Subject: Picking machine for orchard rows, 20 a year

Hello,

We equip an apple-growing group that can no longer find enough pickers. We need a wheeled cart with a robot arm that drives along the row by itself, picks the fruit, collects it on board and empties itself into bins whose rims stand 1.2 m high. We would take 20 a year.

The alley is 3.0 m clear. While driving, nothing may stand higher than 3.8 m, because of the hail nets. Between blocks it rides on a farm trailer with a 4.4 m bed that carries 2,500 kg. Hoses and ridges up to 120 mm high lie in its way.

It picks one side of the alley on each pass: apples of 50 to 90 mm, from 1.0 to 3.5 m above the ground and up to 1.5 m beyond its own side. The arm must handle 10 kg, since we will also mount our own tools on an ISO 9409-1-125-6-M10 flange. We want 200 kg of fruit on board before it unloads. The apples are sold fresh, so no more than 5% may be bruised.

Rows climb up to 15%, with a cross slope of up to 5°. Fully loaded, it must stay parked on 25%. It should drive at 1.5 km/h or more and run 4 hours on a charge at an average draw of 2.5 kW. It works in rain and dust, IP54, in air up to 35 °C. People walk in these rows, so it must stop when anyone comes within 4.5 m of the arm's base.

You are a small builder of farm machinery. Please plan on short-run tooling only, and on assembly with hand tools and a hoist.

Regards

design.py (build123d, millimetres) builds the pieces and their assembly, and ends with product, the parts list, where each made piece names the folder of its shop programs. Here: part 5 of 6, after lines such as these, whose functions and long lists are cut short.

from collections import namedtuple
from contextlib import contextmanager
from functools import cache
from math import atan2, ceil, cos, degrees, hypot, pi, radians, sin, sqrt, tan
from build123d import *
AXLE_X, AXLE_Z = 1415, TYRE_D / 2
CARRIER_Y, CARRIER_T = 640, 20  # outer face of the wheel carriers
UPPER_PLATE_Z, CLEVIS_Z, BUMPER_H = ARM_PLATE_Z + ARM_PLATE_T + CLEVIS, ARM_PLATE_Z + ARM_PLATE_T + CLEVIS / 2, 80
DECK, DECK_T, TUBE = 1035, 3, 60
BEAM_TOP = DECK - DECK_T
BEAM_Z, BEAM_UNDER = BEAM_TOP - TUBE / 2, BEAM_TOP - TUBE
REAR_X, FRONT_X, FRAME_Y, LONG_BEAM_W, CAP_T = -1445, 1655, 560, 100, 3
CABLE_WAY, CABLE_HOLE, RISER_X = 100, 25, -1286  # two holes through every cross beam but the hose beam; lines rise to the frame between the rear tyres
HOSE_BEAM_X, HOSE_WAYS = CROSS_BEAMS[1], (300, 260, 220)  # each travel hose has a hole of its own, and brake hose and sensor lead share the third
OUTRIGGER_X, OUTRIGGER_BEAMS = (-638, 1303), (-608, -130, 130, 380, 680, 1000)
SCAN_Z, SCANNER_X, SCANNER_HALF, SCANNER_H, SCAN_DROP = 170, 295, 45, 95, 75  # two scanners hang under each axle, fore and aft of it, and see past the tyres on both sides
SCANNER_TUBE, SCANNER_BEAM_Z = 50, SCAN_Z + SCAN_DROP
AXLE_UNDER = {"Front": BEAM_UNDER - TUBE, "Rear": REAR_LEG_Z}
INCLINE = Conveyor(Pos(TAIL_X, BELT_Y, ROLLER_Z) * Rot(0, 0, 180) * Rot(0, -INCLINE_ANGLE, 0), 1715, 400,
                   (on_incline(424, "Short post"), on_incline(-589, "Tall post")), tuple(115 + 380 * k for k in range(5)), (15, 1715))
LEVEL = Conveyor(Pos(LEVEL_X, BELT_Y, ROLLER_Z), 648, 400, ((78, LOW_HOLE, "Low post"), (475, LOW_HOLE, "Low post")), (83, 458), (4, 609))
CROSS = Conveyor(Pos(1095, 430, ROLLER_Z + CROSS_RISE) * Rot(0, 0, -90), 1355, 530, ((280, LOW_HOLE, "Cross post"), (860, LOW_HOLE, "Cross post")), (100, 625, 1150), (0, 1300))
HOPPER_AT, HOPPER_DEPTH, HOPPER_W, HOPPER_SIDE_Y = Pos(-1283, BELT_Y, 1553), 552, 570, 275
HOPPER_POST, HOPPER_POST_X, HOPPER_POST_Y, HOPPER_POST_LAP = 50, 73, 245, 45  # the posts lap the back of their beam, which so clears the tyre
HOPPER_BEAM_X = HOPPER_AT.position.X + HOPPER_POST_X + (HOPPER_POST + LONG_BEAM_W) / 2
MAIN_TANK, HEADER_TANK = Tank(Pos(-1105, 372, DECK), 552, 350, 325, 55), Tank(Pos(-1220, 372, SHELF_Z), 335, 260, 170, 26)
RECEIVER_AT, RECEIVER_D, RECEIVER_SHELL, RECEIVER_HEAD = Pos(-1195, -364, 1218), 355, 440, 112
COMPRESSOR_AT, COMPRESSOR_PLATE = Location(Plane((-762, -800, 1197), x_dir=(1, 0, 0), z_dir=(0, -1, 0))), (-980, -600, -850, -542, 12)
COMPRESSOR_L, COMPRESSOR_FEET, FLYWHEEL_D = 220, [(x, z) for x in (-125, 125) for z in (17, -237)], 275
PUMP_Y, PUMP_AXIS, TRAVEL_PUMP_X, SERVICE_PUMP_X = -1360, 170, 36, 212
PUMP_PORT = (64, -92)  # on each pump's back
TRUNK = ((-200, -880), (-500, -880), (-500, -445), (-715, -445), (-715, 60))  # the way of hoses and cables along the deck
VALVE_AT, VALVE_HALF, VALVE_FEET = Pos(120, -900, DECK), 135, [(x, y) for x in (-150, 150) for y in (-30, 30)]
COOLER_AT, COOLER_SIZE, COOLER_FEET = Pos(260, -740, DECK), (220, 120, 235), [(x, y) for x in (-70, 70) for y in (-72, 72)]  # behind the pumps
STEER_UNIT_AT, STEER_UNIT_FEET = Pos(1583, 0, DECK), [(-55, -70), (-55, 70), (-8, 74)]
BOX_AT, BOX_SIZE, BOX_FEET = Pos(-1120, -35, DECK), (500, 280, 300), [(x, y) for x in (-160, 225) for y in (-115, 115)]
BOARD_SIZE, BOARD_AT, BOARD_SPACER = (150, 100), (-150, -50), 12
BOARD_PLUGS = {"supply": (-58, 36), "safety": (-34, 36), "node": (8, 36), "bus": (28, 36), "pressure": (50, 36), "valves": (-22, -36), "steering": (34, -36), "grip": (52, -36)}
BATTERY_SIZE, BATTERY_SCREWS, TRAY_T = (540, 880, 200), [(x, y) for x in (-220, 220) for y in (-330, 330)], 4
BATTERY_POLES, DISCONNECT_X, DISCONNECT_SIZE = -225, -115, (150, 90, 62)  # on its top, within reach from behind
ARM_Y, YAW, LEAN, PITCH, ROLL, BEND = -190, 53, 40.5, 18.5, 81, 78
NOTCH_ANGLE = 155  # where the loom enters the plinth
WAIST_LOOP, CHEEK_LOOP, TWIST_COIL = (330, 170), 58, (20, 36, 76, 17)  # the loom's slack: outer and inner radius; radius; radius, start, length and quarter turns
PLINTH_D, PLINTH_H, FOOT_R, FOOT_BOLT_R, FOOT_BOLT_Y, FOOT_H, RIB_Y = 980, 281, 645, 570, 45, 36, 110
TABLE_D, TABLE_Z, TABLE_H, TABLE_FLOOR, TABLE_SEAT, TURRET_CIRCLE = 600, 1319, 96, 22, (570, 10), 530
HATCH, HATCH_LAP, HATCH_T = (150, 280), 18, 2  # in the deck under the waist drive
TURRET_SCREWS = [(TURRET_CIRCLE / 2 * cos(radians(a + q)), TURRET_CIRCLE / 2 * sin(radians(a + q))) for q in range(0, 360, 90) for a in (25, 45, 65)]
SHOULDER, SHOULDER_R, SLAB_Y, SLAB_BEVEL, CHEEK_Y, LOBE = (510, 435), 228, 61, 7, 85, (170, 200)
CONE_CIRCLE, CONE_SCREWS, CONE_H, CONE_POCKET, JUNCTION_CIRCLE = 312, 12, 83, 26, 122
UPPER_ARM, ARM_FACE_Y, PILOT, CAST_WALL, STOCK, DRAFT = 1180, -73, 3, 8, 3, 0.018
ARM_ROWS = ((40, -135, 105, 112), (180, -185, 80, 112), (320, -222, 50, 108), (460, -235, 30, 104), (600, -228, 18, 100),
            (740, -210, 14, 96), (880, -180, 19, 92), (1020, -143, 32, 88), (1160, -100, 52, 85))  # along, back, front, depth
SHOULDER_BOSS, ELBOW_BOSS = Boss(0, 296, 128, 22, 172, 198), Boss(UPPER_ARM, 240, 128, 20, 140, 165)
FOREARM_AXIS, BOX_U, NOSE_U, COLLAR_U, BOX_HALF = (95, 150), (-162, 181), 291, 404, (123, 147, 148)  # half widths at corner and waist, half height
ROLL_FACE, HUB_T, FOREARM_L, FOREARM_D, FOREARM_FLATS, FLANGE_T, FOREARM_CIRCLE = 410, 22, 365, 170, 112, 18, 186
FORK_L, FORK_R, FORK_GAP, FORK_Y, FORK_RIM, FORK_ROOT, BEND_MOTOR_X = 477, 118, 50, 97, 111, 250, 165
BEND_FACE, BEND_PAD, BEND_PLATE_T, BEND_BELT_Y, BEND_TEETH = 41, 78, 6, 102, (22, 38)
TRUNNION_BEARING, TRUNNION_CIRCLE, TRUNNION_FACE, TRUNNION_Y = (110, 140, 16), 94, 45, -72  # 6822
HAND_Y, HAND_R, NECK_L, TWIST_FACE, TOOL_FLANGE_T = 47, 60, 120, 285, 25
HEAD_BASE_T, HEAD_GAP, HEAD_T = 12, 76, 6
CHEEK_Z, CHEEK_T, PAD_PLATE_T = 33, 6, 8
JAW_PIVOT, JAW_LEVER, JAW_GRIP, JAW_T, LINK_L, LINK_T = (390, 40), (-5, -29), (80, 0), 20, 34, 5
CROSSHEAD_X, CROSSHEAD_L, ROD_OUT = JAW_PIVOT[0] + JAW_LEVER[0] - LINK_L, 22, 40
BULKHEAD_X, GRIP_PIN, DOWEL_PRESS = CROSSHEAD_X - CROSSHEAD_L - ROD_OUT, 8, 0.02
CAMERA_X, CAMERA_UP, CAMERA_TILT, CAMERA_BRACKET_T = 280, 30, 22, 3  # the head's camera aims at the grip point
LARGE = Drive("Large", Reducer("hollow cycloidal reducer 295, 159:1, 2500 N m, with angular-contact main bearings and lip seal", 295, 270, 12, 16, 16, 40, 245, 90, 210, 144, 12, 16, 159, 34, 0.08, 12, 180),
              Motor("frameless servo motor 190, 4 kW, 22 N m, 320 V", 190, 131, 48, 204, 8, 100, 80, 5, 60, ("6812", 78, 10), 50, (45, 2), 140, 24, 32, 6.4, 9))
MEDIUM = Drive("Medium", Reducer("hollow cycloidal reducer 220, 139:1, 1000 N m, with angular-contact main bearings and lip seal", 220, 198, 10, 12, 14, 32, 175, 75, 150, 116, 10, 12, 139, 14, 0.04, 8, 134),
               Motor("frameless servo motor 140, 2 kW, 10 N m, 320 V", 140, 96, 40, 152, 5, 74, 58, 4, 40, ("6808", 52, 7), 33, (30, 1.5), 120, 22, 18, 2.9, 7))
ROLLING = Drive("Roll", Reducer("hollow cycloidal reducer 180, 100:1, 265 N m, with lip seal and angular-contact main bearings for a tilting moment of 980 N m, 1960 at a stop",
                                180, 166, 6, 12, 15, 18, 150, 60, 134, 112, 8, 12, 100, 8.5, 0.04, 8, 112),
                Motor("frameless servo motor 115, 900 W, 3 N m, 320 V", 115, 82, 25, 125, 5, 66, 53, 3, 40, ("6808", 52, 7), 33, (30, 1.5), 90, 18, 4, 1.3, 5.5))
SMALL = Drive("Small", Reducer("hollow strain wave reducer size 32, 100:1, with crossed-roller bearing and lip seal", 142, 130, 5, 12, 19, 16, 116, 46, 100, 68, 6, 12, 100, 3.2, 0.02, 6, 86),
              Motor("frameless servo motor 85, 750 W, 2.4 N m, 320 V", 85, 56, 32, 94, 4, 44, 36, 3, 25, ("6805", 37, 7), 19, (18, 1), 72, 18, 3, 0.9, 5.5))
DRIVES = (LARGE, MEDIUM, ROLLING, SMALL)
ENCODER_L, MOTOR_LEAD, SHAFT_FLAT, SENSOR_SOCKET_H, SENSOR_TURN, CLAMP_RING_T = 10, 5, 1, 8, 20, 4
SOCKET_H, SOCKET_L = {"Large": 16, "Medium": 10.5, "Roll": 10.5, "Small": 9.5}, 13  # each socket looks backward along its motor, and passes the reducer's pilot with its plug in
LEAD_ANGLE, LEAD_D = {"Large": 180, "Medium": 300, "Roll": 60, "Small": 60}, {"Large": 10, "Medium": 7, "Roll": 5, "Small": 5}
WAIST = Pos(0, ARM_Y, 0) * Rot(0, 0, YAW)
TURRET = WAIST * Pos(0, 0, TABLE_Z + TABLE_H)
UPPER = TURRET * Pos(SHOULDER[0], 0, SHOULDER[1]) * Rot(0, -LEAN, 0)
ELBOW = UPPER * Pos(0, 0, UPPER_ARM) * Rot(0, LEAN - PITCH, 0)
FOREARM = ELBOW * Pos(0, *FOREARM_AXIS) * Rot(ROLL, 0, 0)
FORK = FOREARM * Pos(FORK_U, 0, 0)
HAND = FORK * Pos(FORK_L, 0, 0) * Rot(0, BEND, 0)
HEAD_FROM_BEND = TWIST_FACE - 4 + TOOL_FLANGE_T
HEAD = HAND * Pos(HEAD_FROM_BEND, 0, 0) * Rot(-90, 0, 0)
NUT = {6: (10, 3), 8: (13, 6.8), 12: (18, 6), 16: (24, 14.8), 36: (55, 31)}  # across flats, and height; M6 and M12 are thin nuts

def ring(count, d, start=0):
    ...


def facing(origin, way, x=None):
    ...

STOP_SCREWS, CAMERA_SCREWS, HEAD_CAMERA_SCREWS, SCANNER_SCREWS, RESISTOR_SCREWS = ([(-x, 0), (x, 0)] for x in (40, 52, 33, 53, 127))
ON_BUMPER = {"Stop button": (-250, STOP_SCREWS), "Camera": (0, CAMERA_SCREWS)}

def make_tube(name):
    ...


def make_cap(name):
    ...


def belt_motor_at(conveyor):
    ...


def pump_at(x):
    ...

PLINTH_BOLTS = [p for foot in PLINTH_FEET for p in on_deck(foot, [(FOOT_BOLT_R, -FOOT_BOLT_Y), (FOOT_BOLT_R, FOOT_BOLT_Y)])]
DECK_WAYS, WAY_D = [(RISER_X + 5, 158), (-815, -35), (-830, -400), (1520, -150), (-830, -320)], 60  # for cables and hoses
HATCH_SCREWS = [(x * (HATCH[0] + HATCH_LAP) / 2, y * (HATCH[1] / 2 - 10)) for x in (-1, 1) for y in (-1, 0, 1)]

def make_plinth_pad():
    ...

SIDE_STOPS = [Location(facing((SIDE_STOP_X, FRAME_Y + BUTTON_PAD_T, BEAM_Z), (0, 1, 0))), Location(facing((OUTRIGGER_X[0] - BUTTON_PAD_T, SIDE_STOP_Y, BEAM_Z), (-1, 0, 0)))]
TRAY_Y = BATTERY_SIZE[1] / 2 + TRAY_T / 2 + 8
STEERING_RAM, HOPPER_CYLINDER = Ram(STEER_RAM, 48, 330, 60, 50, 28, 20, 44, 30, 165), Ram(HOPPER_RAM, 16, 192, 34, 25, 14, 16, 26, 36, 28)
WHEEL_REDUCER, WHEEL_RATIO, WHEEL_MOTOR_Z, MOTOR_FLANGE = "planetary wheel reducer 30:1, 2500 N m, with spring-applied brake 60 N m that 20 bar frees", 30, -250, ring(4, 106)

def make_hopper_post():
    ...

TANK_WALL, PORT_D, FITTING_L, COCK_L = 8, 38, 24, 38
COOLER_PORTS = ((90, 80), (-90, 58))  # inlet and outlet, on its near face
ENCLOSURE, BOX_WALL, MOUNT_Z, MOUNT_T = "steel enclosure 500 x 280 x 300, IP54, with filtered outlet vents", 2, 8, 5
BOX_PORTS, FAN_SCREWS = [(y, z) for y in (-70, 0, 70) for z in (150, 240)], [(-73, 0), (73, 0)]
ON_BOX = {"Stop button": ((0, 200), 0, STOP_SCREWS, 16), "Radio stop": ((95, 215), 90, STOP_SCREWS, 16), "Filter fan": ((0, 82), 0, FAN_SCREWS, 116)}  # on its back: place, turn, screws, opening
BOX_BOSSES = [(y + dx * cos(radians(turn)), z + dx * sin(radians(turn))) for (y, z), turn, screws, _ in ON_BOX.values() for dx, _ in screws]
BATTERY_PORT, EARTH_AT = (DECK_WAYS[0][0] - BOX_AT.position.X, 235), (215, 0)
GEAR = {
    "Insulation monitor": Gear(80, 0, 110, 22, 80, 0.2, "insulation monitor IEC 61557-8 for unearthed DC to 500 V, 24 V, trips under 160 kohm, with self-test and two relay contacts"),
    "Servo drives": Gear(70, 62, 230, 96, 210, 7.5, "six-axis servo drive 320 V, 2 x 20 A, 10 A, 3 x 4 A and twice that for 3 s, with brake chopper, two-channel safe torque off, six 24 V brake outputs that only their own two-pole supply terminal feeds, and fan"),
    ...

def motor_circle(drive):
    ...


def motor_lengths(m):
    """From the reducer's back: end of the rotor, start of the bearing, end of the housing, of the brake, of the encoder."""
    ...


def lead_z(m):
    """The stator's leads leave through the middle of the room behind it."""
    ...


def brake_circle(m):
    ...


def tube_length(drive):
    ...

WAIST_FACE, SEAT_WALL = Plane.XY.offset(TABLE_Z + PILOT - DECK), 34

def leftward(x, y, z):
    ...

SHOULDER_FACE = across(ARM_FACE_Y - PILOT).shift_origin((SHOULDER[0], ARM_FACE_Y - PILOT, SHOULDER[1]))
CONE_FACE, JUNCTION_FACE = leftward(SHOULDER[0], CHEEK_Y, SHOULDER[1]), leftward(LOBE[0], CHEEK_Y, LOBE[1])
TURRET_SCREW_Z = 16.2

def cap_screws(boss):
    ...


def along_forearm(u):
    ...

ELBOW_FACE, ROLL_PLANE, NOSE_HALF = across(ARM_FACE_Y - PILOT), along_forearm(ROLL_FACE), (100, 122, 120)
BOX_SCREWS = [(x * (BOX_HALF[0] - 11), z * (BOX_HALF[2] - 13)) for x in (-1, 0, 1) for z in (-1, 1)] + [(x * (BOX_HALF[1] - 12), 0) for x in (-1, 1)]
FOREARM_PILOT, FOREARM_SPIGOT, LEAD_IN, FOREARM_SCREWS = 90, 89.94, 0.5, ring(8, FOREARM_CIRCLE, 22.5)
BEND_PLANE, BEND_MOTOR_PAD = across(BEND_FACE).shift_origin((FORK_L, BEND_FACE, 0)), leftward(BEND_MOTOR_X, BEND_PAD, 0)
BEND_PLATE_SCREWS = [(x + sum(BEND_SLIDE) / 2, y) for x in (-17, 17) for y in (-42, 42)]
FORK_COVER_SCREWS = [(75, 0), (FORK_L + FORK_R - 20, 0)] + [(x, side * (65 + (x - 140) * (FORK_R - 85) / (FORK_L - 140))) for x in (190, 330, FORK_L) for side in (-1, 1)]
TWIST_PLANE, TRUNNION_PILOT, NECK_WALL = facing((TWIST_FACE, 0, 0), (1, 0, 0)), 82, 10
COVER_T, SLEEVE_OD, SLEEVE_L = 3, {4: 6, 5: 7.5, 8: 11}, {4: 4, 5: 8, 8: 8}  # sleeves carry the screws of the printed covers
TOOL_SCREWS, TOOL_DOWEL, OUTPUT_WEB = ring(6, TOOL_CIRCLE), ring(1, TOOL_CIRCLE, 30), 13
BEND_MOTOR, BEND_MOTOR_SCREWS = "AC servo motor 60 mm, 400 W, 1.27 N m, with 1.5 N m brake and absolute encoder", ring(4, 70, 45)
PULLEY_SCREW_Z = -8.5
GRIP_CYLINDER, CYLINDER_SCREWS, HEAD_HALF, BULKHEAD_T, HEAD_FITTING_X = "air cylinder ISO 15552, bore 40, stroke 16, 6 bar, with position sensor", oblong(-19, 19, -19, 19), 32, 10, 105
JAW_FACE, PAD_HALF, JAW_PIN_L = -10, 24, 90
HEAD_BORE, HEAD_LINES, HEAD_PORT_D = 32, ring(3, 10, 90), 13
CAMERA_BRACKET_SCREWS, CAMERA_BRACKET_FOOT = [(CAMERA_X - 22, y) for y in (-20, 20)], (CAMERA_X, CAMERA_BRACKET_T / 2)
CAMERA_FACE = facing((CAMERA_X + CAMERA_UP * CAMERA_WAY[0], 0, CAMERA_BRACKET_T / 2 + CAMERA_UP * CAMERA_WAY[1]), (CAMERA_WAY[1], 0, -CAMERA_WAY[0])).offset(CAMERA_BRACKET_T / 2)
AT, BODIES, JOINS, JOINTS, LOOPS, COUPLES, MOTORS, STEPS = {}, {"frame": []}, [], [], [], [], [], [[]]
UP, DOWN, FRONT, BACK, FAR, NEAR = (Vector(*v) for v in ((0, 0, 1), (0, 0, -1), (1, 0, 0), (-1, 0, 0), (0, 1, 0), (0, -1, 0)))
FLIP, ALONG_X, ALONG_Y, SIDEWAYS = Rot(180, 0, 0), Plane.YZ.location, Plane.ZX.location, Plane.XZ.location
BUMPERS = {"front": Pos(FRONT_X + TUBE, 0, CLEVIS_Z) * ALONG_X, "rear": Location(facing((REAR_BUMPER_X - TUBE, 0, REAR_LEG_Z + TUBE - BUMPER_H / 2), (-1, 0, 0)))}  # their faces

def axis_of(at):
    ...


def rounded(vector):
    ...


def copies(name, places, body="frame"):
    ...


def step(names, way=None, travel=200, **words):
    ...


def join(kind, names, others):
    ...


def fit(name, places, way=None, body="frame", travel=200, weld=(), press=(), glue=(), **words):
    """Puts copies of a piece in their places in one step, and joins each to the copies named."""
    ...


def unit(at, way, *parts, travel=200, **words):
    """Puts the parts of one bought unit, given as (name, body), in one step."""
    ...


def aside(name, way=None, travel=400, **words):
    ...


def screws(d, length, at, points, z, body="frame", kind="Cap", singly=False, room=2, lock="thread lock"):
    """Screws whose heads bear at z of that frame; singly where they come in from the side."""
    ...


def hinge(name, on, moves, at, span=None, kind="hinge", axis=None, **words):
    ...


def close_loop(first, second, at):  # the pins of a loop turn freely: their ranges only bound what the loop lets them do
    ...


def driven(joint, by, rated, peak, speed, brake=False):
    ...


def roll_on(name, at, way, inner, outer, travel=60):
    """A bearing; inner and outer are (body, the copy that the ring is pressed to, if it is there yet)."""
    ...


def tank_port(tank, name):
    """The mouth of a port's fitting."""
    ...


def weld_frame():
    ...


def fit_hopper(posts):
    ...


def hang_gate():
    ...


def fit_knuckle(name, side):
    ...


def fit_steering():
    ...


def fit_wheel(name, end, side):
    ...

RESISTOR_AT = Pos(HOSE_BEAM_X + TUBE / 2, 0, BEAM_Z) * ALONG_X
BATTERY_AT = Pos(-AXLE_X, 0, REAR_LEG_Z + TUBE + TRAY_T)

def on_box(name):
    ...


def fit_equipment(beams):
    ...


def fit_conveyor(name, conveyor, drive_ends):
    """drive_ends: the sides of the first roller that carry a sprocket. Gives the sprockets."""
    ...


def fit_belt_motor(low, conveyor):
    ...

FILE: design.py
def fit_chain(name, follows, drive, wheels):
    """wheels: the following sprocket, then the roller's that drives."""
    second, first = (AT[n.rpartition("-")[0]][int(n.rpartition("-")[2]) - 1] for n in wheels)
    chain = fit(name, Location(Plane(first.position, x_dir=second.position - first.position, z_dir=axis_of(first))), in_place="wound")  # closed by its connecting link
    COUPLES.append({"follows": follows, "drive": drive, "between": wheels, "belt": chain[0]})

def fit_reducer(drive, at, link, on, moves, rotor):
    """The output is turned to the holes of the link that it carries."""
    r, turned = drive.reducer, Location(Plane(at.position, x_dir=Plane(link).x_dir, z_dir=axis_of(at)))
    parts = (("case", at, on), ("output", turned, moves), ("input", at, rotor))
    names = step([copies(f"{drive.size} reducer {part}", place, body)[0] for part, place, body in parts])
    fit(f"Diamond pin {r.dowel}", turned * Rot(0, 0, 180 / r.out_count) * Pos(r.dowel_circle / 2, 0, 0), axis_of(at), moves, 30, press=names[1:2])
    return names


def fit_drive(joint, drive, at, link, on, moves, span, axis, rated, peak, speed, rides=False):
    """Builds a joint's drive on the bench, plugs it in before its seat, and screws it in; at is the output face. It rides where its case is on the moving link."""
    size, r, m = drive
    rotor, back, way = f"{joint} rotor", at * Pos(0, 0, -r.length) * FLIP, -axis_of(at)
    _, seat, housed, braked, end = motor_lengths(m)
    with aside(f"{joint} drive", -way, r.length + end + 40):
        _, output, wave = fit_reducer(drive, at, link, on, moves, rotor)
        fit(f"{size} cable tube", at * FLIP * Pos(0, 0, 2), -way, moves, tube_length(drive) + 10, glue=[output])
        shaft = fit(f"{size} rotor shaft", back, way, rotor, end + 10)
        screws(m.small, {5: 20, 4: 16, 3: 12}[m.small], back, ring(6, m.hub_circle), 2 * m.small, rotor)
        magnets = fit(f"{size} rotor", back * Pos(0, 0, MOTOR_LEAD + 1), way, rotor, end + 10, glue=shaft)
        with aside(f"{joint} motor housing", way, end + 10):
            housing = fit(f"{size} motor housing", back, body=on)
            roll_on(f"{size} rotor bearing", back * Pos(0, 0, seat), -way, (rotor, shaft), (on, housing), 80)
            stator = fit(f"{size} stator", back * Pos(0, 0, MOTOR_LEAD), -way, on, 80, glue=housing)
            socket = back * Rot(0, 0, LEAD_ANGLE[size]) * Pos(m.barrel / 2, 0, lead_z(m)) * ALONG_X
            fit(f"{size} motor socket", socket, axis_of(socket), on, 15, glue=housing)
        screws(m.screw, {8: 25, 5: 16, 4: 12}[m.screw], back, motor_circle(drive), 1.5 * m.screw, on)
        for z, parts in ((housed, ("brake body", "brake disc")), (braked, ("encoder head", "encoder ring"))):
            join("glue", unit(back * Pos(0, 0, z), way, (f"{size} {parts[0]}", on), (f"{size} {parts[1]}", rotor), travel=50)[1:], shaft)
        screws(m.small, {5: 45, 4: 40, 3: 35}[m.small], back, brake_circle(m), end, on)
    screws(r.screw, {12: 60, 10: 50, 6: 30, 5: 25}[r.screw], at, ring(r.count, r.circle), -r.gap, on)
    hinge(joint, *((moves, on) if rides else (on, moves)), at, span, axis=axis)
    hinge(rotor, on, rotor, at, axis=axis)
    COUPLES.append({"follows": rotor, "drive": joint, "ratio": r.ratio if rides else -r.ratio, "between": [wave, output], "unit": True})
    driven(joint, stator + magnets, rated, peak, speed, True)


def fit_arm():
    # The ranges are the controller's, which also keeps the arm off the incline, the deck and its own turret; no buffers are drawn
    large, medium, rolling, _ = (d.reducer for d in DRIVES)
    pattern = lambda r: ring(r.out_count, r.out_circle)
    right, forward = -Plane(WAIST).y_dir, Plane(ELBOW).x_dir
    plinth = Pos(0, ARM_Y, DECK) * Rot(0, 0, -45)
    notch, hatch = Pos(0, ARM_Y, DECK) * Rot(0, 0, NOTCH_ANGLE), Pos(0, ARM_Y, BEAM_TOP) * FLIP
    fit("Plinth seal", notch, UP, travel=20, glue=["Middle deck-1"])
    base = fit("Plinth", plinth, UP, travel=400)
    screws(20, 60, Location(), PLINTH_BOLTS, DECK + FOOT_H)
    fit("Loom entry", notch, Plane(notch).x_dir, travel=30, glue=base)
    fit("Hatch cover", hatch, DOWN, travel=80)
    screws(4, 6, hatch, HATCH_SCREWS, HATCH_T, kind="Button")
    table, arm, hub = WAIST * Pos(0, 0, TABLE_Z), UPPER * Location(facing((0, ARM_FACE_Y, 0), (0, -1, 0), (0, 0, 1))), FOREARM * Pos(ROLL_FACE - 4, 0, 0) * ALONG_X
    fit_drive("waist", LARGE, plinth * WAIST_FACE.location, table, "frame", "turret", (-170 - YAW, 170 - YAW), UP, 1500, 3700, 75)
    fit("Turntable", table, UP, "turret")
    fit("Large clamp ring", table * Pos(0, 0, TABLE_FLOOR), UP, "turret", 100)
    screws(12, 45, table, pattern(large), TABLE_FLOOR + CLAMP_RING_T, "turret")
    fit("Turret", TURRET, UP, "turret")
    screws(10, 45, TURRET, TURRET_SCREWS, TURRET_SCREW_Z, "turret", "Sunk")
    fit_drive("shoulder", LARGE, TURRET * SHOULDER_FACE.location, arm, "turret", "upper arm", (LEAN - 60, LEAN + 90), -right, 2500, 6000, 75)
    for name, face, d, length, holes in (("Shoulder cone", CONE_FACE, 8, 20, ring(CONE_SCREWS, CONE_CIRCLE)), ("Junction box", JUNCTION_FACE, 5, 16, ring(4, JUNCTION_CIRCLE))):
        fit(name, TURRET * face.location, -right, "turret", 100)
        fit(f"Cover sleeve M{d}", [TURRET * face.location * Pos(x, y, 0) for x, y in holes], -right, "turret", 15)
        screws(d, length, TURRET * face.location, holes, 8, "turret")
    fit("Upper arm", arm, right, "upper arm")
    fit("Large clamp ring", arm * Pos(0, 0, SHOULDER_BOSS.floor), right, "upper arm", 130)
    screws(12, 45, arm, pattern(large), SHOULDER_BOSS.floor + CLAMP_RING_T, "upper arm")
    with aside("elbow", -right, 100):
        fit("Elbow housing", ELBOW, body="elbow")
        fit_drive("elbow", MEDIUM, ELBOW * ELBOW_FACE.location, arm, "elbow", "upper arm", (-115 - LEAN + PITCH, 85 - LEAN + PITCH), -right, 1000, 2400, 90, rides=True)
        fit_drive("forearm roll", ROLLING, ELBOW * ROLL_PLANE.location, hub, "elbow", "forearm", (-180 - ROLL, 180 - ROLL), forward, 140, 400, 180)
        cover = ELBOW * along_forearm(BOX_U[0]).location * FLIP
        fit("Box cover", cover, -forward, "elbow", 40)
        screws(5, 10, cover, BOX_SCREWS, COVER_T, "elbow", "Button")
    fit("Medium clamp ring", arm * Pos(UPPER_ARM, 0, ELBOW_BOSS.floor), right, "upper arm", 130)
    screws(10, 40, arm * Pos(UPPER_ARM, 0, 0), pattern(medium), ELBOW_BOSS.floor + CLAMP_RING_T, "upper arm")
    for name, boss in (("Shoulder cap", SHOULDER_BOSS), ("Elbow cap", ELBOW_BOSS)):
        fit(name, arm * Pos(boss.x, 0, boss.height), right, "upper arm", 40)
        fit("Cover sleeve M4", [arm * Pos(boss.x + x, y, boss.height) for x, y in cap_screws(boss)], right, "upper arm", 15)
        screws(4, 10, arm * Pos(boss.x, 0, boss.height), cap_screws(boss), 4, "upper arm", "Button")
    fit("Roll hub", hub, forward, "forearm", 40)
    screws(8, 25, hub, pattern(rolling), OUTPUT_WEB, "forearm")
    fit("Forearm", FOREARM * Pos(ROLL_FACE - 4 + HUB_T, 0, 0), forward, "forearm", 60)
    screws(6, 30, hub, FOREARM_SCREWS, HUB_T + FLANGE_T, "forearm", "Sunk", singly=True)
    fit("Wrist fork", FORK, forward, "forearm", 60)
    screws(6, 30, FORK * ALONG_X * FLIP, FOREARM_SCREWS, FLANGE_T, "forearm", "Sunk", singly=True)
    fit_wrist()


def fit_wrist():
    small, m = SMALL.reducer, SMALL.motor
    top, tool = Plane(FORK).y_dir, Plane(HAND).x_dir
    fit("Hand", HAND, tool, "hand", 250)
    at = FORK * BEND_PLANE.location
    with aside("bend reducer", top, 90):
        _, output, wave = fit_reducer(SMALL, at, HAND, "forearm", "hand", "bend input")
    screws(5, 25, at * FLIP, ring(small.count, small.circle), small.gap + small.thick, "forearm")
    under = HAND * SIDEWAYS
    screws(6, 20, under, ring(small.out_count, small.out_circle), NECK_WALL - BEND_FACE, "hand")
    race = roll_on("Trunnion bearing", under * Pos(0, 0, -TRUNNION_Y - TRUNNION_BEARING[2]), -top, ("hand", []), ("forearm", ["Wrist fork-1"]), 70)
    fit("Trunnion", under * Pos(0, 0, TRUNNION_FACE), -top, "hand", 90, press=race[:1])
    screws(5, 40, under, ring(6, TRUNNION_CIRCLE), 4 - TRUNNION_Y, "hand")
    pad = FORK * BEND_MOTOR_PAD.location
    with aside("bend motor", top, 190):
        motor = unit(pad, None, ("Bend motor", "forearm"), ("Bend motor shaft", "bend motor"))
        fit("Motor plate", pad, top, "forearm", 40)
        screws(5, 12, pad, BEND_MOTOR_SCREWS, BEND_PLATE_T, "forearm")
        pulleys = fit("Motor pulley", pad * Pos(0, 0, BEND_BELT_Y - BEND_PAD), top, "bend motor", 30)
        fit("Pulley screw with thread lock", pad * Pos(5.6 + 8, 0, BEND_BELT_Y - BEND_PAD + PULLEY_SCREW_Z) * ALONG_X, Plane(pad).x_dir, "bend motor", 15)
    screws(5, 16, pad, BEND_PLATE_SCREWS, BEND_PLATE_T, "forearm")
    pulleys += fit("Reducer pulley", FORK * leftward(FORK_L, BEND_BELT_Y, 0).location, top, "bend input", 40)
    screws(3, 12, at * FLIP, ring(6, m.hub_circle), small.length + 6, "bend input")
    belt = fit("Bend belt", pad * Pos(0, 0, BEND_BELT_Y - BEND_PAD), body="forearm", in_place="wound")  # slipped over the pulleys while the motor plate is slid in
    for side in (1, -1):
        cover = FORK * Location(facing((0, side * FORK_RIM, 0), (0, side, 0)))
        fit("Fork cover", cover, top * side, "forearm", 30)
        screws(4, 10, cover, FORK_COVER_SCREWS, COVER_T, "forearm", "Button")
    hinge("bend", "forearm", "hand", at, (-120 - BEND, 120 - BEND), axis=top)
    hinge("bend input", "forearm", "bend input", at, axis=top)
    hinge("bend motor", "forearm", "bend motor", pad, axis=top)
    COUPLES.append({"follows": "bend input", "drive": "bend", "ratio": -small.ratio, "between": [wave, output], "unit": True})
    COUPLES.append({"follows": "bend motor", "drive": "bend input", "between": pulleys, "belt": belt[0]})
    driven("bend", motor, 140, 400, 180, True)
    flange = HEAD * ALONG_X * Pos(0, 0, -TOOL_FLANGE_T)
    fit_drive("twist", SMALL, HAND * TWIST_PLANE.location, flange, "hand", "head", (-180, 180), tool, 60, 200, 250)
    plate = fit("Tool flange", flange, tool, "head", 40)
    screws(6, 20, flange, ring(small.out_count, small.out_circle), OUTPUT_WEB, "head")
    fit("Tool dowel", [flange * Pos(x, y, TOOL_FLANGE_T - 14) for x, y in TOOL_DOWEL], tool, "head", 30, press=plate)


def fit_head():
    tool, left, top = Plane(HEAD).x_dir, Plane(HEAD).y_dir, axis_of(HEAD)
    nose, (px, py), (lx, ly) = HEAD * Pos(BULKHEAD_X, 0, 0) * ALONG_X, JAW_PIVOT, JAW_LEVER
    with aside("picking head", tool, 60):
        base = fit("Head base", HEAD * ALONG_X, body="head")
        plates = fit("Head plate", [HEAD * Pos(0, 0, z) for z in (HEAD_GAP / 2, -HEAD_GAP / 2 - HEAD_T)], tool, "head", weld=base)
        fit("Head web", HEAD * Pos(0, HEAD_HALF, 0) * SIDEWAYS, left, "head", weld=plates)
        fit("Bulkhead", nose, tool, "head", weld=plates)
        fit("Head grommet", HEAD * ALONG_X, tool, "head", 30, press=base)
        cylinder = unit(nose, None, ("Grip cylinder", "head"), ("Grip ram", "crosshead"), path=[rounded(tool * -75), rounded(left * -100)])
        screws(6, 20, nose, CYLINDER_SCREWS, BULKHEAD_T, "head")
        fit("Rod nut", nose * Pos(0, 0, ROD_OUT - NUT[12][1]), tool, "crosshead", 130)
        fit("Crosshead", HEAD * Pos(CROSSHEAD_X, 0, -JAW_T / 2), tool, "crosshead", 100)
        for name, side in (("left", 1), ("right", -1)):
            jaw, link, pivot = f"{name} jaw", f"{name} link", HEAD * Pos(px, side * py, 0)
            at = (pivot if side > 0 else pivot * FLIP) * Pos(0, 0, -JAW_T / 2)
            ends = [HEAD * Pos(x, side * (py + ly), JAW_T / 2) for x in (CROSSHEAD_X, px + lx)]
            with aside(jaw, tool, 80):
                pad = at * Pos(JAW_GRIP[0], JAW_FACE, JAW_T / 2) * SIDEWAYS
                plate = fit("Pad plate", pad * Pos(0, 0, -PAD_PLATE_T), body=jaw)
                fit("Jaw", at, left * side, jaw, 30, weld=plate)
                fit("Jaw cheek", [at * Pos(0, 0, JAW_T / 2 + z) for z in (-CHEEK_Z, CHEEK_Z - CHEEK_T)], left * side, jaw, 30, weld=plate)
                fit("Jaw pad", pad, left * -side, jaw, 15)
            fit("Grip link", ends[0] * Pos(0, 0, 0.1), left * side, link, 80)
            fit("Jaw spacer", [pivot * Pos(0, 0, z) for z in (CHEEK_Z + 0.1, -HEAD_GAP / 2)], tool, "head", 40)
            fit("Jaw pin", pivot * Pos(0, 0, -JAW_PIN_L / 2), top, "head", 100, press=plates)
            for end, body in zip(ends, ("crosshead", jaw)):
                fit("Link pin", end, top, body, 60)
            hinge(jaw, "head", jaw, pivot, sorted((-4 * side, 27 * side)))
            hinge(link, "crosshead", link, ends[0], (-10, 10))
            close_loop(link, jaw, ends[1])
    screws(10, 30, HEAD * ALONG_X, TOOL_SCREWS, HEAD_BASE_T, "head")
    valve, under = (HEAD * turn * Pos(x, 0, HEAD_GAP / 2 + HEAD_T) for turn, x in ((Location(), HEAD_FITTING_X), (FLIP, 0)))
    fit("Camera grommet", under * Pos(HEAD_FITTING_X, 0, -HEAD_T), -top, "head", 20)
    for name, at, holes, z in (("Grip valve", valve, CAMERA_SCREWS, 4), ("Camera bracket", under, CAMERA_BRACKET_SCREWS, CAMERA_BRACKET_T), ("Head camera", under * CAMERA_FACE.location, HEAD_CAMERA_SCREWS, 4)):
        fit(name, at, axis_of(at), "head", 20)
        screws(5, 10, at, holes, z, "head")
    hinge("grip", "head", "crosshead", nose, (-2.5, 13.5), "slide")
    driven("grip", cylinder, 630, 750, 40)


def build():
    posts, beams = weld_frame()
    fit_hopper(posts)
    for name, side in (("left", 1), ("right", -1)):
        fit_knuckle(name, side)
    fit_steering()
    wheels = [fit_wheel(f"{end_name} {side_name}", end, side) for end_name, end in (("rear", -1), ("front", 1)) for side_name, side in (("left", 1), ("right", -1))]
    fit_equipment(beams)
    hang_gate()
    small = {low: fit_belt_motor(low, conveyor) for low, conveyor in (("incline", INCLINE), ("cross", CROSS))}
    level, incline, cross = fit_conveyor("Level", LEVEL, (-1,)), fit_conveyor("Incline", INCLINE, (1, -1)), fit_conveyor("Cross", CROSS, (-1,))
    fit_chain("Incline chain", "incline motor", "incline", [small["incline"], incline[-1]])
    fit_chain("Cross chain", "cross motor", "cross", [small["cross"], cross[-1]])
    fit_chain("Link chain", "level", "incline", [level[-1], incline[1]])
    fit_arm()
    fit_head()
    return wheels


WHEELS = build()

# ================================================================ cables and hoses
#
# A cable holds all its cores, and is drawn without its plugs, ties and clamps; a hose without its end fittings
# 51.2 V, 400 A: battery (fuse, main switch) > disconnect unit (precharge, two contactors) > inverter's bus > pump motors (travel 220 A on
#     50 mm2, service 130 A, own controllers on CAN). The arm takes 250 A at its peak, which the computer allows only while the carrier stands.
# 320 V, 25 A and 38 A at the peak: inverter > servo drives > one power cable to each arm motor's socket (20 A waist and shoulder, 10 A elbow,
#     4 A wrist, twice that for 3 s). A second cable takes each axis's brake (24 V 0.8 A) and encoder to the same drive. The drives' chopper
#     puts what the arm gives back, up to 2.2 kW and about 170 W on average, into the braking resistor under the deck.
#     Each arm motor is earthed by a core of its power cable, and the drives by a lead to the stud on the mounting plate, which is bolted to the deck.
#     The inverter isolates this rail from the battery. The insulation monitor measures both its poles against that stud, and a first fault is a stop.
# 24 V, 30 A: converter, on the disconnect unit's tap > computer (2.5 A), the drives' logic (1.5 A), valve board (8 A), oil cooler's fan (3 A), filter fan (0.5 A)
#     and the safety controller (9 A), which feeds scanners, radio stop, insulation monitor, contactor coils and the arm's brakes (5 A).
#     The filter fan holds the box 8 K over the air at 300 W of loss.
# Stop: five buttons (one at each end and on each side, one on the box), the radio stop, each axle's pair of scanners, the insulation monitor and the
#     oil's level switch each go by two channels to the safety controller. Its four outputs open both contactors, whose mirror contacts it checks,
#     drop both torque-off inputs of the drives, cut both poles of the brakes' supply, and cut the rail of all the board's valves, so that wheels, belts
#     and hopper stop too. Only the transmitter's reset restarts it. No cable that leaves the box carries that rail together with the standing 24 V.
#     The scanners watch the path while the carrier drives, and a ring of 5.3 m about the waist, less the taught trunks, while the arm or a belt works.
# CAN: computer, servo drives, pump motors, valve board and the valve block's sensor node, which reads the speed encoders, the steering stroke,
#     the hopper's end switches and the oil's temperature; the pumps slow above 55 C. The receiver's pressure switch goes to the board, the cameras to the computer.
#     The computer's tilt sensor bars the arm from the right side, and the carrier from driving on, where it leans 8 degrees that way.
# Oil, 150 bar: header tank > main tank > strainers and ball valves > pumps > valve block > motors, steering unit and cylinders > return filter > cooler > main tank.
#     The flow divider gives each rear wheel half of the travel flow, at 125 bar at most, so the one that grips keeps pulling when the other is light.
#     Steering has priority; regulators give each belt 1.1 l/min, the compressor 10.8 and the hopper 2.1. Steering and hopper are limited to 100 bar.
#     The compressor's motor runs down through its overrun valve.
#     The brake valve frees the wheel brakes through hoses of their own; unpowered, it drains them whatever the motors' lines hold.
# Air, 8 bar: compressor > receiver > regulator and valve on the picking head > grip cylinder.
#     The hot delivery line is a PTFE hose in stainless braid, for 260 C. The receiver's check valve vents it when the compressor stops, so that the motor starts unloaded.

CABLES, Corner = [], namedtuple("Corner", "body at radius")


def way(*points, at=Location(), body="frame", radius=0):
    return [Corner(body, (at * Pos(*point)).position, radius) for point in points]


def coil(plane, r0, r1, height, quarters, body="frame", start=0):
    """The corners of a slack loop: so many quarter turns about the plane's z, from radius r0 to r1, rising by this height."""
    corners = []
    for k in range(quarters):
        share, angle = (k + 0.5) / quarters, radians(start + 45 + 90 * k)
        r = r0 + (r1 - r0) * share
        corners += way((r * sqrt(2) * cos(angle), r * sqrt(2) * sin(angle), height * share), at=plane.location, body=body, radius=r)
    return corners


def cable(d, corners, finish="#44454f rubber"):
    """Runs straight from corner to corner, and round each on its own radius, or on four diameters, where there is room."""
    runs = [b.at - a.at for a, b in zip(corners, corners[1:])]
    through = [[corners[0].body, rounded(corners[0].at), rounded(runs[0].normalized())]]
    bends = [0, *((corner.radius or 4 * d) * tan(radians(a.get_angle(b)) / 2) for corner, a, b in zip(corners[1:], runs, runs[1:])), 0]
    for k, (body, corner, _) in enumerate(corners[1:-1], 1):
        back = bends[k] * min(1, *(0.98 * runs[j].length / (bends[j] + bends[j + 1] + 0.01) for j in (k - 1, k)))
        for run, side in ((runs[k - 1], -1), (runs[k], 1))[:1 + (back > 1)]:
            through.append([body, rounded(corner + run.normalized() * side * back), rounded(run.normalized())])
    CABLES.append({"d": d, "finish": finish, "through": through + [[corners[-1].body, rounded(corners[-1].at), rounded(runs[-1].normalized())]]})


def beside(corners, shift):
    """The same way."""
    runs = [(b.at - a.at).normalized() for a, b in zip(corners, corners[1:])]
    shift, out = Vector(shift), []
    for corner, a, b in zip(corners, runs[:1] + runs, runs + runs[-1:]):
        mitre = (a + b).normalized()
        out.append(corner._replace(at=corner.at + shift - a * (shift.dot(mitre) / a.dot(mitre))))
        shift -= mitre * 2 * shift.dot(mitre)
    return out


def service(d, corners, across, ports=0, nipple=0):
    """Two hoses from their nipples and a sensor lead from the case of what they serve."""
    for side in (1, -1):
        cable(d, beside(corners, across * side * max(ports, d / 2 + 0.3))[:2] + beside(corners, across * side * (d / 2 + 0.3))[2:])
    out = (corners[1].at - corners[0].at).normalized()
    start, *rest = beside(corners, across.cross(out) * (d / 2 + 1))
    cable(3, [start._replace(at=start.at - out * nipple), *rest])


def trunk(lane, z):
    """Along the deck from the valve block, between the compressor and the plinth, to the control box."""
    return beside(way(*[(x, y, DECK + z) for x, y in TRUNK]), FAR * lane)


def in_box(*points):
    return way(*points, at=BOX_AT)


def terminal(name, along, rise, row=0):
    gear = GEAR[name]
    return in_box((gear.x + along, gear.y + row, MOUNT_Z + MOUNT_T + gear.height), (gear.x + along, gear.y + row, rise))


def plug(name, rise):
    x, y = BOARD_AT[0] + BOARD_PLUGS[name][0], BOARD_AT[1] + BOARD_PLUGS[name][1]
    return in_box((x, y, MOUNT_Z + MOUNT_T + BOARD_SPACER + 9), (x, y, rise))


def port(k, dy=0, dz=0, out=55, inside=30):
    y, z = BOX_PORTS[k]
    return in_box((BOX_SIZE[0] / 2 - inside, y + dy, z + dz), (BOX_SIZE[0] / 2 + out, y + dy, z + dz))


def side_port(dx, dz):
    """Out of the control box's side, and down through the deck behind the battery's cables."""
    (x, y), z = DECK_WAYS[0], BATTERY_PORT[1]
    return way((x + dx, BOX_AT.position.Y + 100, DECK + z + dz), (x + dx, y + dz, DECK + z + dz), (x + dx, y + dz, BEAM_UNDER - 20))


def valve_port(end, y, z, out=70):
    return way((end * (VALVE_HALF + out), y, z), (end * VALVE_HALF, y, z), at=VALVE_AT)


def lay_power():
    (x, y), (px, pz), top = DECK_WAYS[0], BATTERY_PORT, BATTERY_AT.position.Z + BATTERY_SIZE[2] + 22
    inlet, outlet = (DISCONNECT_X - AXLE_X + side * DISCONNECT_SIZE[0] / 2 for side in (-1, 1))
    for dx, along in ((-9, -35), (9, -10)):
        cable(16, way((BATTERY_POLES - AXLE_X, y + dx, top), (inlet, y + dx, top)))
        cable(16, terminal("Inverter", along, pz) + in_box((px + dx, -62 + 9 - dx, pz)) + way((x + dx, y, DECK + pz), (x + dx, y, top - dx), (outlet, y, top - dx)))
    for d, start, dx, dz in ((8, terminal("Converter", 40, pz - 15), 0, -15), (7, terminal("Safety controller", 8, pz + 15) + in_box((px + 30, -30, pz + 15)), 0, 15)):
        cable(d, start + side_port(dx, dz)[:2] + way((x + dx, y + dz, top + 20), (outlet, y + 2 * dz, top + 20)))
    drives = GEAR["Servo drives"]
    cable(5, in_box((*EARTH_AT, MOUNT_Z + MOUNT_T + 14), (*EARTH_AT, 80), (EARTH_AT[0], 40, 80), (drives.x + drives.length / 2, 40, 80)))
    cable(8, terminal("Inverter", -60, 275) + terminal("Servo drives", -5, 275)[::-1])
    x, y = DECK_WAYS[1]
    cable(8, terminal("Servo drives", 100, 280) + port(3, 0, 21, 50, 20)[:1] + in_box((262, 0, 261), (275, 0, 200)) + way((x - 12, y + 14, DECK + 40), (x - 12, y + 14, BEAM_Z), (-1100, 0, BEAM_Z))
          + way((0, 0, 32), at=RESISTOR_AT))
    for pump, along, side in ((TRAVEL_PUMP_X, 15, 1), (SERVICE_PUMP_X, 50, -1)):
        for k in (-1, 1):
            lane = trunk(32 + 8 * side, 15 + 7 * k)
            cable(13, terminal("Inverter", along - 8 * k, 237 + 7 * side) + port(3, 7 * k, 7 * side - 3, lane[-1].at.X - BOX_AT.position.X - BOX_SIZE[0] / 2)
                  + way((lane[-1].at.X, BOX_AT.position.Y + 7 * k, lane[-1].at.Z)) + lane[-2::-1]
                  + way((-100, -982 - 8 * side, DECK + 55 + 22 * side + 7 * k), (pump, -982 - 8 * side, DECK + 93 + 7 * k), (pump, PUMP_Y + 290, DECK + 93 + 7 * k)))
    cable(5, terminal("Converter", -40, 165) + terminal("Computer", -40, 165)[::-1])
    cable(4, terminal("Converter", 20, 262) + terminal("Servo drives", -90, 262)[::-1])
    cable(5, terminal("Safety controller", 16, 268, -14) + terminal("Servo drives", -30, 268)[::-1])
    cable(5, terminal("Insulation monitor", -40, 140) + terminal("Inverter", -76, 140)[::-1])
    cable(4, terminal("Insulation monitor", 40, 112) + in_box((*EARTH_AT, 112), (*EARTH_AT, MOUNT_Z + MOUNT_T + 14)))
    cable(6, terminal("Converter", -20, 160) + plug("supply", 160)[::-1])
    cable(6, terminal("Converter", 49, 150) + terminal("Safety controller", -13, 150)[::-1])
    cable(4, terminal("Converter", -49, 145) + in_box((-228, 10, 145), (-228, 0, 82)) + way((0, 0, 0), at=on_box("Filter fan")))
    cable(6, terminal("Converter", 0, 175) + in_box((-60, -70, 175)) + port(0, 8, 12, 130) + way((-690, -200, DECK + 62)) + trunk(22, 62)[-2::-1]
          + way((-100, -828, DECK + 90), (130, -828, DECK + 100)) + way((-85, -88, 100), (-85, -60, 100), at=COOLER_AT))

def lay_signals():
    safety = lambda along, rise, row=0: terminal("Safety controller", along, rise, row)
    cable(4, safety(-13, 140, 6) + in_box((-20, 0, 125)) + terminal("Insulation monitor", -46, 125)[::-1])
    cable(4, safety(-3, 228, 12) + in_box((0, 0, 250), (185, 0, 255)) + port(5, 0, 15, 25, 20) + way((85, 0, 30), (0, 0, 30), (0, 0, 12), at=tank_port(MAIN_TANK, "level")))
    cable(4, terminal("Computer", 40, 270) + terminal("Servo drives", -70, 270)[::-1])
    cable(4, terminal("Computer", -20, 180) + plug("bus", 180)[::-1])
    cable(6, plug("safety", 142) + safety(-8, 142)[::-1])
    cable(5, safety(13, 280) + terminal("Servo drives", -50, 280)[::-1])
    for pump in (TRAVEL_PUMP_X, SERVICE_PUMP_X):
        x = pump - VALVE_AT.position.X
        cable(5, way((x, -45, 60), (x, -70, 60), at=VALVE_AT) + way((0, 0, -370), (0, 0, -296), at=pump_at(pump)))
    for name, along in (("Stop button", -3), ("Radio stop", 3)):
        cable(5, safety(along, ON_BOX[name][0][1] - 8) + way((0, 0, -35), (0, 0, 0), at=on_box(name)))
    cable(12, plug("valves", 150) + in_box((0, -90, 150)) + port(0, -8, 0, 130) + way((-715, -200, DECK + 40)) + trunk(12, 40)[-2::-1] + valve_port(-1, -2, 55))
    cable(6, plug("node", 168) + in_box((0, -100, 168)) + port(0, -8, 14, 130) + way((-715, -200, DECK + 56)) + trunk(12, 56)[-2::-1] + valve_port(-1, -2, 70))
    cable(4, plug("pressure", 262) + in_box((0, -100, 262)) + port(1, 0, 20, 12) + in_box((275, -130, 345)) + way((30, 41, 110), (30, 41, 60), at=RECEIVER_AT * Pos(RECEIVER_SHELL / 2 + RECEIVER_HEAD - 10, 0, 0)))
    (x, y), (fx, fy), nose = DECK_WAYS[1], DECK_WAYS[3], FRONT_X + TUBE
    forward = lambda k, dz=0: way((x + 7 * k, y, BEAM_Z + dz), (x + 60, CABLE_WAY + 7 * k, BEAM_Z + dz))
    cable(6, plug("steering", 140) + in_box((0, -8, 140)) + port(2, 0, -8, 48) + forward(-1) + way((fx - 30, CABLE_WAY - 7, BEAM_Z), (fx - 14, fy, BEAM_Z - 10), (fx - 14, fy, DECK + 55))
          + way((-20, -120, 55), (-20, -75, 55), at=STEER_UNIT_AT))
    front = lambda start, k, dz: start + in_box((-70, 0, 175))[:k] + in_box((0, 0, 152 + 8 * k + dz)) + port(2, dz, 2 + 8 * k + dz, 55 + 7 * k) + forward(k, dz)
    rear = lambda start, k, dz, lane: (start + in_box((BATTERY_PORT[0] + lane[0], 30, BATTERY_PORT[1] + lane[1]))[k:] + side_port(*lane)
                                       + way((-1340, 260, 940 + dz), *[(REAR_X - 25 - dz, TRAY_Y + 25 + 7 * k, z + dz) for z in (940, 605)]))
    for name, (k, dz), top, place in (("Stop button", (0, -5), 28, (-13, -13)), ("Camera", (1, 0), 13, (-12, 15))):
        end, lane, z = ON_BUMPER[name][0], CABLE_WAY + 7 * k, CLEVIS_Z + top
        start = lambda shift, rise: terminal("Computer", 20 + shift, rise) if name == "Camera" else safety(dz + shift / 4, rise)
        cable(5, front(start(0, 160 + 15 * k + dz), k, dz) + way((nose - 25, lane, BEAM_Z + dz), (nose - 25, lane, z + 110), (nose + 14, end, z + 50), (nose + 14, end, z)))
        cable(5, rear(start(-10, BATTERY_PORT[1] + place[1]), k, dz, place) + way((end + 60, top + 32 + dz, -90), (end, top + 32 + dz, 14), (end, top, 14), at=BUMPERS["rear"]))
    side, low, reach = SCANNER_TUBE / 2 + 3, SCANNER_BEAM_Z - 25, SCANNER_X - SCANNER_HALF
    for end, lead in ((1, front(safety(5, 165, 20), 0, 5) + way((AXLE_X - 60, CABLE_WAY, BEAM_Z + 5), (AXLE_X - 60, CABLE_WAY - 45, BEAM_Z), (AXLE_X - 60, CABLE_WAY - 45, AXLE_UNDER["Front"] - 20), (AXLE_X, side, AXLE_UNDER["Front"] - 60))),
                      (-1, rear(safety(-4, BATTERY_PORT[1] - 13, 28), 0, 5, (13, -13)) + way((REAR_X - 30, 90, 610), (-AXLE_X, side, 580)))):
        cable(5, lead + way((end * AXLE_X, side, low), (end * (AXLE_X - reach), side, low)))
        cable(5, way(*[(end * AXLE_X + x, -18, SCANNER_BEAM_Z - 12) for x in (-reach, reach)]))
    under = BEAM_UNDER - 8
    for at, hand, k, run in ((SIDE_STOPS[0], -1, 0, [(-740, FRAME_Y + 8, BEAM_Z), (-740, FRAME_Y + 8, under), (-740, 60, under)]),
                             (SIDE_STOPS[1], 1, 1, [(OUTRIGGER_X[0] - 6, -1300, under), (OUTRIGGER_X[0] - 6, -FRAME_Y - 60, under), (-740, -FRAME_Y - 20, under), (-740, -130, under)])):
        dx = 7 * k - 4
        cable(5, safety(16, 142, 26 - 10 * k) + in_box((30, -18 - 3 * k, 140 + 4 * k)) + port(2, -12, 7 * k - 6, 51 + 7 * k)[:1] + way((x + dx, y - 14, DECK + 144 + 7 * k), (x + dx, y - 14, under))
              + way(*run[::-1]) + way((hand * 70, 0, 22), (hand * 30, 0, 22), at=at))


def lay_travel(side, grommet, lane):
    """Two DN10 hoses, the brake's hose and the encoder's lead, from a rear wheel to the valve block."""
    (x, y), motor, behind = grommet, CARRIER_Y + WHEEL_MOTOR_Z - 160, HOSE_BEAM_X - TUBE / 2 - 4
    lines = (  # diameter; way from the wheel; where it crosses under the deck; its hole; its place in the grommet, in the trunk and on the block
        (16, [(-AXLE_X - 17.6, motor, AXLE_Z), (-AXLE_X - 17.6, 130, AXLE_Z), (-1270, 130, AXLE_Z), (-1270, 500, AXLE_Z)], (-1296, 0), (0, 0), (0, -9), (-9, 46), (-9, 30)),
        (16, [(-AXLE_X + 17.6, motor, AXLE_Z), (-AXLE_X + 17.6, 148, AXLE_Z), (-1288, 148, AXLE_Z), (-1288, 500, AXLE_Z)], (-1313, 0), (1, 0), (0, 9), (9, 46), (9, 30)),
        (8, [(-AXLE_X, 470, AXLE_Z + 89), (-AXLE_X, 470, AXLE_Z + 118), (-1335, 500, AXLE_Z + 125)], (-1313, -14), (2, -3), (-14, 0), (0, 60), (0, 44)),
        (3, [(-AXLE_X, 260, AXLE_Z + 44), (-AXLE_X, 260, AXLE_Z + 105), (-1345, 500, AXLE_Z + 115)], (-1313, -21), (2, 5), (-20, 0), (8, 58), (9, 44)))
    for d, start, (riser, drop), (hole, rise), (dx, dy), (shift, level), (across_block, up_block) in lines:
        at, z = HOSE_WAYS[hole], BEAM_Z + drop
        frame = [*start, (riser + 1.5 * drop, 500, 900 + drop), (riser, 390, z), (riser, at, z), (behind, at, BEAM_Z + rise), (-1040, at, BEAM_Z + rise)]
        cable(d, way(*[(a, side * b, c) for a, b, c in frame]) + way((x + dx, y + dy, BEAM_Z + rise), (x + dx, y + dy, DECK + level + 22))
              + trunk(lane + shift, level)[2::-1] + valve_port(-1, 18 * side + across_block, up_block))


def lay_hoses():
    for name, d, lane, pump, y in (("travel", 32, -52, TRAVEL_PUMP_X, -1010), ("service", 25, -23, SERVICE_PUMP_X, -972)):
        run, x, valve = trunk(lane, d / 2 + 1.5)[1:], -PUMP_PORT[0], tank_port(MAIN_TANK, name)
        cable(d, way((0, 0, COCK_L), (0, 0, 195 + lane), at=valve) + way(((valve * Pos(0, 0, 195 + lane)).position.X, 180 - lane / 3, DECK + 30)) + run[::-1] + way((-140, y, DECK + 20), (pump + x, y, DECK + 45))
              + way((x, PUMP_PORT[1], -200), (x, PUMP_PORT[1], -12), at=pump_at(pump)))
    for d, pump, x in ((20, TRAVEL_PUMP_X, -16), (16, SERVICE_PUMP_X, 110)):
        cable(d, way((*PUMP_PORT, -12), (*PUMP_PORT, -310), at=pump_at(pump)) + way((x, -80, 85), (x, -45, 85), at=VALVE_AT))
    (inlet_x, inlet_z), (outlet_x, outlet_z), face = *COOLER_PORTS, -COOLER_SIZE[1] / 2
    cable(25, valve_port(1, 0, inlet_z, COOLER_AT.position.X + inlet_x - VALVE_AT.position.X - VALVE_HALF)[::-1] + way((inlet_x, face - 12, inlet_z), at=COOLER_AT))
    cable(25, way((0, 0, 0), (0, 0, 200), at=tank_port(MAIN_TANK, "return")) + trunk(3, 14)[:0:-1] + way((-300, -877, DECK + 14))
          + way((-420, face - 28, outlet_z), (outlet_x - 15, face - 28, outlet_z), at=COOLER_AT))
    cable(34, way((0, 0, 0), at=tank_port(MAIN_TANK, "inlet")) + way((0, 0, 0), at=tank_port(HEADER_TANK, "outlet")))
    lay_travel(1, DECK_WAYS[4], -14)
    lay_travel(-1, DECK_WAYS[2], -50)
    service(13, way((0, 0, -135), (0, 0, -200), at=COMPRESSOR_AT * Pos(0, 0, -COMPRESSOR_L)) + way((-630, -390, DECK + 110)) + trunk(40, 46)[2::-1] + valve_port(-1, 28, 58), FRONT, 13.2, 10)
    for (name, side), y in zip((("outer", -1), ("inner", 1)), (-25, -5)):
        barrel, post = AT["Hopper barrel"][side > 0], HOPPER_AT * Pos(HOPPER_POST_X, side * (HOPPER_SIDE_Y + 20), 0)
        lane, x, foot = VALVE_AT.position.Y - 30 + y / 2, HOPPER_BEAM_X + LONG_BEAM_W / 2 + 45 + y, post.position.Y
        service(6, way((45, -17 * side, 0), (45, -60 * side, 0), at=barrel, body=f"{name} barrel") + way((0, 0, 95), at=post)
                + way((post.position.X, foot, DECK + 10), (x, foot, DECK + 10), (x, lane, BEAM_Z), (-730, lane, BEAM_Z), (-670, lane, DECK + 76), (-300, lane, DECK + 76)) + valve_port(-1, y, 88), FAR)
    for conveyor, run in ((INCLINE, [(350, -1212), (350, -930)]), (CROSS, [(1050, 280), (1050, -870), (400, -870)])):
        at = belt_motor_at(conveyor)
        service(10, way((0, 0, -126), (0, 0, -200), at=at) + way(*[(x, y, DECK + 14) for x, y in run]) + valve_port(1, run[-1][1] - VALVE_AT.position.Y, 30, 25), Plane(at).x_dir, 14, 8)
    service(10, way((-33, -20, 35), (-110, -20, 35), at=STEER_UNIT_AT) + way(*[(x, y, DECK + 14) for x, y in ((1380, -20), (1090, -20), (1090, -900), (400, -900))]) + valve_port(1, 0, 30), FAR)
    x, y = DECK_WAYS[3]
    for d, along, k in ((8, 70, 0), (8, 295, 1), (3, 95, 2)):
        cable(d, way((along, 0, STEERING_RAM.d / 2), (along, 0, 95 + 12 * k), at=AT["Steering barrel"][0], body="steering barrel")
              + way((x + 9 * k - 4, y + 5, CLEVIS_Z + 95 + 12 * k), (x + 9 * k - 4, y + 5, DECK + 42)) + way((12 * k - 4, -125, 42), (12 * k - 4, -75, 42), at=STEER_UNIT_AT))
    inlet = RECEIVER_AT * Pos(RECEIVER_SHELL / 2 + RECEIVER_HEAD + 22, 30, 0)
    cable(12, way((0, 412, -COMPRESSOR_L - 6), (0, 412, -COMPRESSOR_L - 246), at=COMPRESSOR_AT) + way((79, 0, 0), (0, 0, 0), at=inlet), "stainless steel")


def lay_arm():
    """One loom through the hollow shafts; each motor's cables leave it for that motor's sockets. Each line can be unplugged and drawn out alone.

    It is tied only at the plinth's entry, the turret's foot, the middle of the upper arm, the elbow's lug, the fork's root, the trunnion and the head.
    Between the ties lie slack loops, which open and close as their joints turn: a spiral on the deck for the waist, a loop in the elbow box for the roll,
    one in the fork's cheek for the bend, and a coil in the hand for the twist. The roll and twist drives are plugged in on the slack of the two middle loops."""
    x, z = SHOULDER
    rim = lambda r, y: (x - r * cos(radians(35)), y, z - r * sin(radians(35)))
    notch = Pos(0, ARM_Y, DECK + 28) * Rot(0, 0, NOTCH_ANGLE)
    middle = lambda row: (row[0], -(row[1] + row[2]) / 2, 48)
    arm = UPPER * Location(facing((0, ARM_FACE_Y, 0), (0, -1, 0), (0, 0, 1)))
    legs = {"frame": in_box((185, *BOX_PORTS[4]), (380, *BOX_PORTS[4])) + way((590, 0, 0), (440, 0, 0), at=notch),
            "plinth": way((WAIST_LOOP[0], 0, 0), at=notch, radius=80) + coil(Plane(notch), *WAIST_LOOP, 0, 5)
            + way((-140, WAIST_LOOP[1], 0), (-140, 0, 0), at=notch, radius=80) + way((0, 0, 0), at=notch),
            "turret": way((0, 0, 110), (130, 0, 150), at=TURRET, body="turret"),
            "cone": way(rim(215, 42), rim(119, 42), rim(119, 103), rim(76, 150), rim(0, 150), at=TURRET, body="turret"),
            "upper arm": way((0, 0, 66), *map(middle, ARM_ROWS[1:-1:2]), (UPPER_ARM, 0, 60), at=arm, body="upper arm"),
            "elbow": way((0, 124, 0), at=ELBOW, body="elbow"),
            "box": way((0, 116, 90), at=ELBOW, body="elbow") + way((0, 140, 265), (-125, 120, 265), (-125, *FOREARM_AXIS), at=ELBOW, body="elbow", radius=55) + way((120, *FOREARM_AXIS), at=ELBOW, body="elbow"),
            "forearm": way((60, 0, 0), (105, -15, 0), at=FORK, body="forearm"),
            "cheek": way((125, -25, 45), (200, -45, 45), (222, -72, 52), at=FORK, body="forearm") + coil(Plane(FORK * leftward(318, -72, 0).location), CHEEK_LOOP, CHEEK_LOOP, -26, 4, "forearm", -90)
            + way((370, -98, CHEEK_LOOP), (FORK_L, -98, 0), at=FORK, body="forearm"),
            "hand": way((0, 0, 0), (40, 0, 0), at=HAND, body="hand")}

    def strand(slot, last):
        names = list(legs)[:list(legs).index(last) + 1]
        r, angle = slot
        return beside([corner for leg in legs.values() for corner in leg], (0, r * cos(radians(angle)), r * sin(radians(angle))))[:sum(len(legs[name]) for name in names)]

    axes = (  # where they leave the loom; the places in it of the power and the feedback cable; their ways round the motor: radius, way back, angle from their socket
        ("frame", "frame", LARGE, 0, (15, 120), (17, 60), [(380, 130, 12), (110, 130, 0)], [(380, 138, 30), (74, 138, 0)]),
        ("turret", "turret", LARGE, 1, (15, 180), (17, 220), [(215, 30, -10), (122, 30, 38), (110, 116, 38), (110, 116, 0)], [(205, 18, -35), (135, 40, 34), (112, 105, 34), (74, 134, 0)]),
        ("elbow", "elbow", MEDIUM, 0, (9.9, 90), (10.5, 150), [(81.25, 122, 0)], [(64, 116, 0)]),
        ("box", "elbow", ROLLING, 0, (10.5, 210), (10.5, 270), [(67.75, 140, 0)], [(49, 140, 0)]),
        ("hand", "hand", SMALL, 0, (5.3, 0), (5.3, 60), [(29, 200, 0), (29, 104, 0), (51.75, 70, 0)], [(29, 200, 0), (29, 112, 0), (40, 90, 0)]))
    for leg, body, drive, k, power, feedback, power_way, feedback_way in axes:
        m, size = drive.motor, drive.size
        plugs = (m.barrel / 2 + SOCKET_H[size] / 2, lead_z(m) + SOCKET_L), (m.brake / 2 + SENSOR_SOCKET_H / 2, motor_lengths(m)[3] + 6)
        for d, slot, turn, points, socket in zip((LEAD_D[size], 4), (power, feedback), (0, SENSOR_TURN), (power_way, feedback_way), plugs):
            at = AT[f"{size} motor housing"][k] * Rot(0, 0, LEAD_ANGLE[size] + turn)
            cable(d, strand(slot, leg)[:-1 if leg == "hand" else None] + way(*[(r * cos(radians(a)), r * sin(radians(a)), z) for r, z, a in (*points, (*socket, 0))], at=at, body=body))
    for d, slot, y in ((5, (5.3, 180), 0), (4, (5.3, 240), -40)):
        cable(d, strand(slot, "forearm")[:-1] + way((100, y, 0), (BEND_MOTOR_X - (30 if y > -30 else 28), y, 0), at=FORK, body="forearm"))
    face, (r, first, length, quarters) = HEAD_GAP / 2 + HEAD_T, TWIST_COIL
    regulator = RECEIVER_AT * Pos(RECEIVER_SHELL / 2 + RECEIVER_HEAD + 40, 41, 42)
    lines = ((plug("grip", 265) + in_box((-60, 70, 265)) + port(5, -6), (5.3, 120), -20, 1), (terminal("Computer", 0, 255) + in_box((150, 76, 255)) + port(5, 6), (5.3, 300), 0, -1),
             (way((0, 0, 0), (40, 0, 0), (40, 330, -30), at=regulator), (0, 0), 0, 1))
    for (start, slot, dx, side), hole in zip(lines, HEAD_LINES):
        bore, turn = HEAD * ALONG_X, degrees(atan2(hole[1], hole[0]))
        slack = coil(Plane(bore * Pos(0, 0, first - HEAD_FROM_BEND)), r, r, length, quarters, "hand", turn - 45 - 90 * quarters)
        slack += way((*hole, first + length + 20 - HEAD_FROM_BEND), at=bore, body="hand") + way((*hole, 45), at=bore, body="head")
        end = way((HEAD_FITTING_X + dx, 0, 5 * side), (HEAD_FITTING_X + dx, 0, side * face), at=HEAD, body="head")
        if side < 0:
            end = end[:1] + way((HEAD_FITTING_X, 0, -face - 18), (CAMERA_X - 70, 0, -face - 12), at=HEAD, body="head") + way((0, 0, -25), (0, 0, 0), at=AT["Head camera"][0], body="head")
        cable(4, start + strand(slot, "hand")[1:-1] + slack + end)
    for dy, x in ((-3, BULKHEAD_X - 107), (3, BULKHEAD_X - 14)):
        cable(4, way((HEAD_FITTING_X + 20, dy, face), (HEAD_FITTING_X + 20, dy, 3 * dy), (145, -44, 3 * dy), (x, -44, 3 * dy), (x, -27, 3 * dy), at=HEAD, body="head"))


for lay in (lay_power, lay_signals, lay_hoses, lay_arm):
    lay()

ARM_AXES = ("waist", "shoulder", "elbow", "forearm roll", "bend", "twist")
PICK, LAY = (35, 55, -35, -81, -55, 0), (-45, 25, 20, -81, -10, 90)
SHOW = [
    {"move": {"roll": 500, "steer": 40, "compressor": 720, "grip": 13}, "seconds": 1},
    {"move": {"roll": 700, "steer": 0, **dict(zip(ARM_AXES, PICK))}, "seconds": 1.2},
    {"move": {"grip": 0, "twist": 120}, "seconds": 0.6},
    {"move": dict(zip(ARM_AXES, LAY)), "seconds": 1.5},
    {"move": {"grip": 13}, "seconds": 0.3},
    {"move": {"cross": 720, "incline": 720, "outer hopper ram": 110, **dict.fromkeys(ARM_AXES, 0)}, "seconds": 1.6},
]

if __name__ == "__main__":
    assembly = Compound(children=[
        *[at * make_tube("Long beam") for at in AT["Long beam"]],  # Long beam
        *[at * make_tube("Cross beam") for at in AT["Cross beam"]],  # Cross beam
        AT["Hose beam"][0] * make_tube("Hose beam"),  # Hose beam-1
        AT["Outrigger rail"][0] * make_tube("Outrigger rail"),  # Outrigger rail-1
        AT["Outrigger stub"][0] * make_tube("Outrigger stub"),  # Outrigger stub-1
        *[at * make_cap("Beam cap") for at in AT["Beam cap"]],  # Beam cap
        *[at * make_cap("Tube cap") for at in AT["Tube cap"]],  # Tube cap
        *[at * make_plinth_pad() for at in AT["Plinth pad"]],  # Plinth pad
        AT["Hopper beam"][0] * make_tube("Hopper beam"),  # Hopper beam-1
        *[at * make_hopper_post() for at in AT["Hopper post"]],  # Hopper post
        *[at * make_tube("Axle beam") for at in AT["Axle beam"]],  # Axle beam
        *[at * make_tube("Rear leg") for at in AT["Rear leg"]],  # Rear leg
        *[at * make_tube("Front leg") for at in AT["Front leg"]],  # Front leg
